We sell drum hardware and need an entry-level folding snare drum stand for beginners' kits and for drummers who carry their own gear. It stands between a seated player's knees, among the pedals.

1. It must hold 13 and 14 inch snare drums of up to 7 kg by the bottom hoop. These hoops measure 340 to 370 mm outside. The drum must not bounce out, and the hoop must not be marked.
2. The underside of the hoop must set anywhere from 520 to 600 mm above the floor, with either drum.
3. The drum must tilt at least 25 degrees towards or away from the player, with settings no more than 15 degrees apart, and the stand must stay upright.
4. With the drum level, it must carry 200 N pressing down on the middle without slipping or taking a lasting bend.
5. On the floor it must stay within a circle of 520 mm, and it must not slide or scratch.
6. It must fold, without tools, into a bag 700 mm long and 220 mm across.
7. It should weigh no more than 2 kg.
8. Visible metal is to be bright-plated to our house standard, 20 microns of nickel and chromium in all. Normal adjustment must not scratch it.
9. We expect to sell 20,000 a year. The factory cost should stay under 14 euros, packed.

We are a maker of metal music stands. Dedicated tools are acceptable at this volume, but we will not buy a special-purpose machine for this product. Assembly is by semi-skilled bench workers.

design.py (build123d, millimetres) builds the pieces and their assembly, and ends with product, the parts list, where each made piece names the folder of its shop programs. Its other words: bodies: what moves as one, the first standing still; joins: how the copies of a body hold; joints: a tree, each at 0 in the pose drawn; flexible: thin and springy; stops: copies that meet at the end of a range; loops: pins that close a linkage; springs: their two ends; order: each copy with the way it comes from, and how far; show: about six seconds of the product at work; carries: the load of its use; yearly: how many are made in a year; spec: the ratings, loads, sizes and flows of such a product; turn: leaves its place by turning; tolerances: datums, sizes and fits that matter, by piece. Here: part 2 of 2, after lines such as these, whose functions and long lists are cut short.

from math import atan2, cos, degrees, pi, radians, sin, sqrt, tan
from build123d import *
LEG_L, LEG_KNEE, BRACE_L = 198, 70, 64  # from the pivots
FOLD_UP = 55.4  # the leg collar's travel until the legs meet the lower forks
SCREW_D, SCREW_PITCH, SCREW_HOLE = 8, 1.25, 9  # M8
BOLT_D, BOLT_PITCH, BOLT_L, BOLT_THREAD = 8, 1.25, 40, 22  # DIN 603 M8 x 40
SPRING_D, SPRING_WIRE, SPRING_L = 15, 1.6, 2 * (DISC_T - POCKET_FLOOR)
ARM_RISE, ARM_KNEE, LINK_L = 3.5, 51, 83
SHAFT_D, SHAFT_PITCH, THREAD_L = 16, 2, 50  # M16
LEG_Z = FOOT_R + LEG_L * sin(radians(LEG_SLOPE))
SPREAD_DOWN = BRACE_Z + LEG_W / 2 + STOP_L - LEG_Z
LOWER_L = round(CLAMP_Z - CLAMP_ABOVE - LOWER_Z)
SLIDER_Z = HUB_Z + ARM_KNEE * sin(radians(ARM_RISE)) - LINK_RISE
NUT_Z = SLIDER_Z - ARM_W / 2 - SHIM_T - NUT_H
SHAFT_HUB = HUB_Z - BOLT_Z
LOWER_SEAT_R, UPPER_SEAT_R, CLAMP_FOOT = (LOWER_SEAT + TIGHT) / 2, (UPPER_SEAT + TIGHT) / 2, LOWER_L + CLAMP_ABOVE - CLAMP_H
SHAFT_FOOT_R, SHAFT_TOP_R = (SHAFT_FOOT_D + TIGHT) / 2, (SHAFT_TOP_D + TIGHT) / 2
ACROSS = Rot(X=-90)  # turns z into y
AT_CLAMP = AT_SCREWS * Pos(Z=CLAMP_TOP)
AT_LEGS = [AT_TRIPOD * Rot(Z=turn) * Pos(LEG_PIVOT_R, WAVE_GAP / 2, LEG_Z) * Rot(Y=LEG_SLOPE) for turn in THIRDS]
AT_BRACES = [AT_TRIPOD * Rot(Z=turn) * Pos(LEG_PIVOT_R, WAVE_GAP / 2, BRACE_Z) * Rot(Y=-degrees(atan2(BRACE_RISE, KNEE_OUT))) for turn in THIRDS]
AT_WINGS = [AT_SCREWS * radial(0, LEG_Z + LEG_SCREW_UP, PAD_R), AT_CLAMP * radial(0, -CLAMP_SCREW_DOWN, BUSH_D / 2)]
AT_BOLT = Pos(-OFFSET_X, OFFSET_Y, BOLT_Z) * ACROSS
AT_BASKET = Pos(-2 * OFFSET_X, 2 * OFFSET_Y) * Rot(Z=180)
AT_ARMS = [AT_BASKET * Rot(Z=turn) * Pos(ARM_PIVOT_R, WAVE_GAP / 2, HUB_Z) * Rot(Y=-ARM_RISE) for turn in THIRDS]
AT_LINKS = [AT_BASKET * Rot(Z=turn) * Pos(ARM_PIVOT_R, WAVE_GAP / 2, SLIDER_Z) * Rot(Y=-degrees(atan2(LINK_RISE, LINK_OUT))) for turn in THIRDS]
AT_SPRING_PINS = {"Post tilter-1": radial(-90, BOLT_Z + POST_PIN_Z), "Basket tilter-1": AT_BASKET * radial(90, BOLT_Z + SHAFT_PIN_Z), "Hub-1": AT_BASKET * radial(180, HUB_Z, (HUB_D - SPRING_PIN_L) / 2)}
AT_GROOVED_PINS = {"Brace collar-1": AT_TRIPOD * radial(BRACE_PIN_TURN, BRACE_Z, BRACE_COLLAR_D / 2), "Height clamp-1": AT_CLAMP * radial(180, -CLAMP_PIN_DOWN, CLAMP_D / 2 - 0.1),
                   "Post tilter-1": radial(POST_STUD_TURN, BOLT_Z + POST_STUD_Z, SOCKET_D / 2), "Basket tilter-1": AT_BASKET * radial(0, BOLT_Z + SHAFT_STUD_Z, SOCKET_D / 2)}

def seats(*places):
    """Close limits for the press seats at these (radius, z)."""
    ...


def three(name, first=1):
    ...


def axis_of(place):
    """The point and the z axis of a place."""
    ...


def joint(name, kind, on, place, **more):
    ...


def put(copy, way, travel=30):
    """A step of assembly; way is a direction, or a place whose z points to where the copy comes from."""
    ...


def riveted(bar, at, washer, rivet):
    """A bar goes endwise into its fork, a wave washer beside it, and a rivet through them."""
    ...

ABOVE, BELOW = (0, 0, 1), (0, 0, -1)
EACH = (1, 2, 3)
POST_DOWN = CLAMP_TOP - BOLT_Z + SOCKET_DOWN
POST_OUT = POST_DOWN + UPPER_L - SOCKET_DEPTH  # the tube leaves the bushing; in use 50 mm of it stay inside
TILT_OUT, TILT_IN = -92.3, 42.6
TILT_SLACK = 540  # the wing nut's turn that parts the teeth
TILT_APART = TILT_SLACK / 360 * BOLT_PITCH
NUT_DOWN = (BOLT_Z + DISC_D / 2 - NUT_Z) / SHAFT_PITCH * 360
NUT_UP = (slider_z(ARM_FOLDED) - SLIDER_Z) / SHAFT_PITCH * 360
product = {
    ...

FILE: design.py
    "joints": [
        joint("spread", "slide", "base", Pos(Z=LEG_Z), range=[SPREAD_DOWN, FOLD_UP], after={"leg screw": 360}, holds_by=["Liner-1", "Lower tube-1"], lifted=True),
        joint("leg screw", "screw", "spread", AT_WINGS[0], pitch=SCREW_PITCH, range=[0, 8 * 360], comes_out=True),
        *[joint(f"leg {k}", "hinge", "spread", at * ACROSS, holds_by=[f"Wave washer-{k}", f"Leg-{k}"]) for k, at in zip(EACH, AT_LEGS)],
        *[joint(f"brace {k}", "hinge", "base", at * ACROSS) for k, at in zip(EACH, AT_BRACES)],
        joint("height screw", "screw", "base", AT_WINGS[1], pitch=SCREW_PITCH, range=[0, 11 * 360], comes_out=True),
        # Slackened, the upper tube turns on without end
        joint("height", "turn-slide", "base", AT_CLAMP, range={"slide": [POST_DOWN, POST_OUT], "turn": [-180, 180]}, after={"height screw": 360}, holds_by=["Bushing-1", "Upper tube-1"], comes_out=True),
        joint("tilt nut", "screw", "height", AT_BOLT, pitch=BOLT_PITCH, range=[0, 10 * 360], comes_out=True),
        # The slide is that of the slackened wing nut, and grows as it comes off; the teeth lock only in steps of 10 degrees
        joint("tilt", "turn-slide", "height", AT_BOLT, range={"slide": [0, TILT_APART], "turn": [TILT_OUT, TILT_IN]}, after={"tilt nut": TILT_SLACK, "tilt.slide": TILT_APART}, holds_by=["Basket tilter-1", "Post tilter-1"]),
        joint("basket nut", "screw", "tilt", AT_BASKET * Pos(Z=NUT_Z), pitch=SHAFT_PITCH, range=[NUT_DOWN, NUT_UP]),
        joint("slider", "hinge", "basket nut", AT_BASKET * Pos(Z=SLIDER_Z)),  # it only rests on the nut: a hand pushes the arms down after it, or lifts them to fold
        *[joint(f"arm {k}", "hinge", "tilt", at * ACROSS, holds_by=[f"Wave washer-{k + 6}", f"Arm-{k}"]) for k, at in zip(EACH, AT_ARMS)],
        *[joint(f"link {k}", "hinge", "slider", at * ACROSS) for k, at in zip(EACH, AT_LINKS)],
    ],
    "stops": [
        {"joint": "spread", "at": SPREAD_DOWN, "between": ["Liner-1", "Brace collar-1"]}, {"joint": "spread", "at": FOLD_UP, "between": ["Leg-1", "Brace collar-1"]},
        {"joint": "height.slide", "at": POST_DOWN, "between": ["Post tilter-1", "Bushing-1"]},
        {"joint": "tilt.turn", "at": TILT_OUT, "between": ["Basket tilter-1", "Post tilter-1"]}, {"joint": "tilt.turn", "at": TILT_IN, "between": ["Basket nut-1", "Post tilter-1"]},
        {"joint": "basket nut", "at": NUT_DOWN, "between": ["Basket nut-1", "Basket tilter-1"]}, {"joint": "basket nut", "at": NUT_UP, "between": ["Grip-1", "Grip-2"]},
    ],
    "loops": [
        *[{"between": [f"leg {k}", f"brace {k}"], **axis_of(at * Pos(X=LEG_KNEE) * ACROSS)} for k, at in zip(EACH, AT_LEGS)],
        *[{"between": [f"arm {k}", f"link {k}"], **axis_of(at * Pos(X=ARM_KNEE) * ACROSS)} for k, at in zip(EACH, AT_ARMS)],
    ],
    "springs": [{"copy": "Tilter spring-1", "from": ["height", tuple((AT_BOLT * Pos(Z=-SPRING_L / 2)).position)], "to": ["tilt", tuple((AT_BOLT * Pos(Z=SPRING_L / 2)).position)]}],
    "order": [
        {"put": ["Lower tube-1"]}, put("Brace collar-1", BELOW), put("Grooved pin-1", AT_GROOVED_PINS["Brace collar-1"]),
        {"group": "collar", "steps": [{"put": ["Leg collar-1"]}, put("Captive nut-1", BELOW, 18), put("Liner-1", BELOW)]}, put("@collar", ABOVE, 160),
        *[step for k, leg_at, brace_at in zip(EACH, AT_LEGS, AT_BRACES) for step in (
            *riveted(f"Brace-{k}", brace_at, k + 3, f"Long rivet-{k + 3}"), *riveted(f"Leg-{k}", leg_at, k, f"Long rivet-{k}"),
            put(f"Spacer-{k}", leg_at), put(f"Rivet-{k + 6}", leg_at * ACROSS), put(f"Foot-{k}", leg_at * Rot(Y=90), 50))],
        put("Height clamp-1", ABOVE, 40), put("Bushing-1", ABOVE, 50), put("Grooved pin-2", AT_GROOVED_PINS["Height clamp-1"]),
        put("Plug-1", BELOW),
        # Each wing head is cast round its stud, not put on
        *[step for k, at in enumerate(AT_WINGS, 1) for step in (
            {"group": f"wing screw {k}", "steps": [{"put": [f"Screw stud-{k}"]}, put(f"Wing head-{k}", at)]}, put(f"@wing screw {k}", at))],
        {"group": "top", "steps": [
            {"put": ["Upper tube-1"]}, put("Post tilter-1", ABOVE, 40), put("Spring pin-1", AT_SPRING_PINS["Post tilter-1"]), put("Grooved pin-3", AT_GROOVED_PINS["Post tilter-1"]),
            put("Tilter bolt-1", (0, -1, 0), 60), put("Tilter spring-1", AT_BOLT, 60),
            {"group": "basket", "steps": [
                {"put": ["Basket shaft-1"]}, put("Basket nut-1", BELOW, 60), put("Thrust ring-1", ABOVE, 90), put("Slider-1", ABOVE, 90),
                put("Hub-1", ABOVE), put("Spring pin-3", AT_SPRING_PINS["Hub-1"]),
                *[step for k, arm_at, link_at in zip(EACH, AT_ARMS, AT_LINKS) for step in (
                    *riveted(f"Arm-{k}", arm_at, k + 6, f"Rivet-{k}"), *riveted(f"Link-{k}", link_at, k + 9, f"Rivet-{k + 3}"),
                    put(f"Spacer-{k + 3}", arm_at), put(f"Short rivet-{k}", arm_at * ACROSS), put(f"Grip-{k}", arm_at, 40))],
                put("Basket tilter-1", BELOW, 40), put("Spring pin-2", AT_SPRING_PINS["Basket tilter-1"]), put("Grooved pin-4", AT_GROOVED_PINS["Basket tilter-1"])]},
            put("@basket", AT_BOLT, 60), put("Washer-1", AT_BOLT), put("Wing nut-1", AT_BOLT)]},
        put("@top", ABOVE, 100),
    ],
    "show": [
        {"move": {"height screw": 360, "tilt nut": TILT_SLACK, "tilt.slide": TILT_APART}, "seconds": 0.6},
        {"move": {"height.slide": -110, "tilt.turn": -20}, "seconds": 2},
        {"move": {"height screw": 0, "tilt nut": 0, "tilt.slide": 0}, "seconds": 0.6},
        {"move": {"basket nut": 8 * 360}, "seconds": 2.4},
    ],
    "carries": [{"on": three("Grip"), "newtons": 200}],
    "spec": {"grams": 2110},
    "tolerances": {
        "Basket shaft": seats((SHAFT_FOOT_R, 0), (SHAFT_TOP_R, SHAFT_HUB)), "Upper tube": seats((UPPER_SEAT_R, -5)), "Lower tube": seats((LOWER_SEAT_R, 5), (LOWER_SEAT_R, LOWER_L - 5)),
        # Each pair is pressed together first, and its pin holes are then drilled once through both
        "together": [["Brace collar", "Lower tube"], ["Height clamp", "Lower tube"], ["Post tilter", "Upper tube"], ["Basket tilter", "Basket shaft"], ["Hub", "Basket shaft"]]},
}
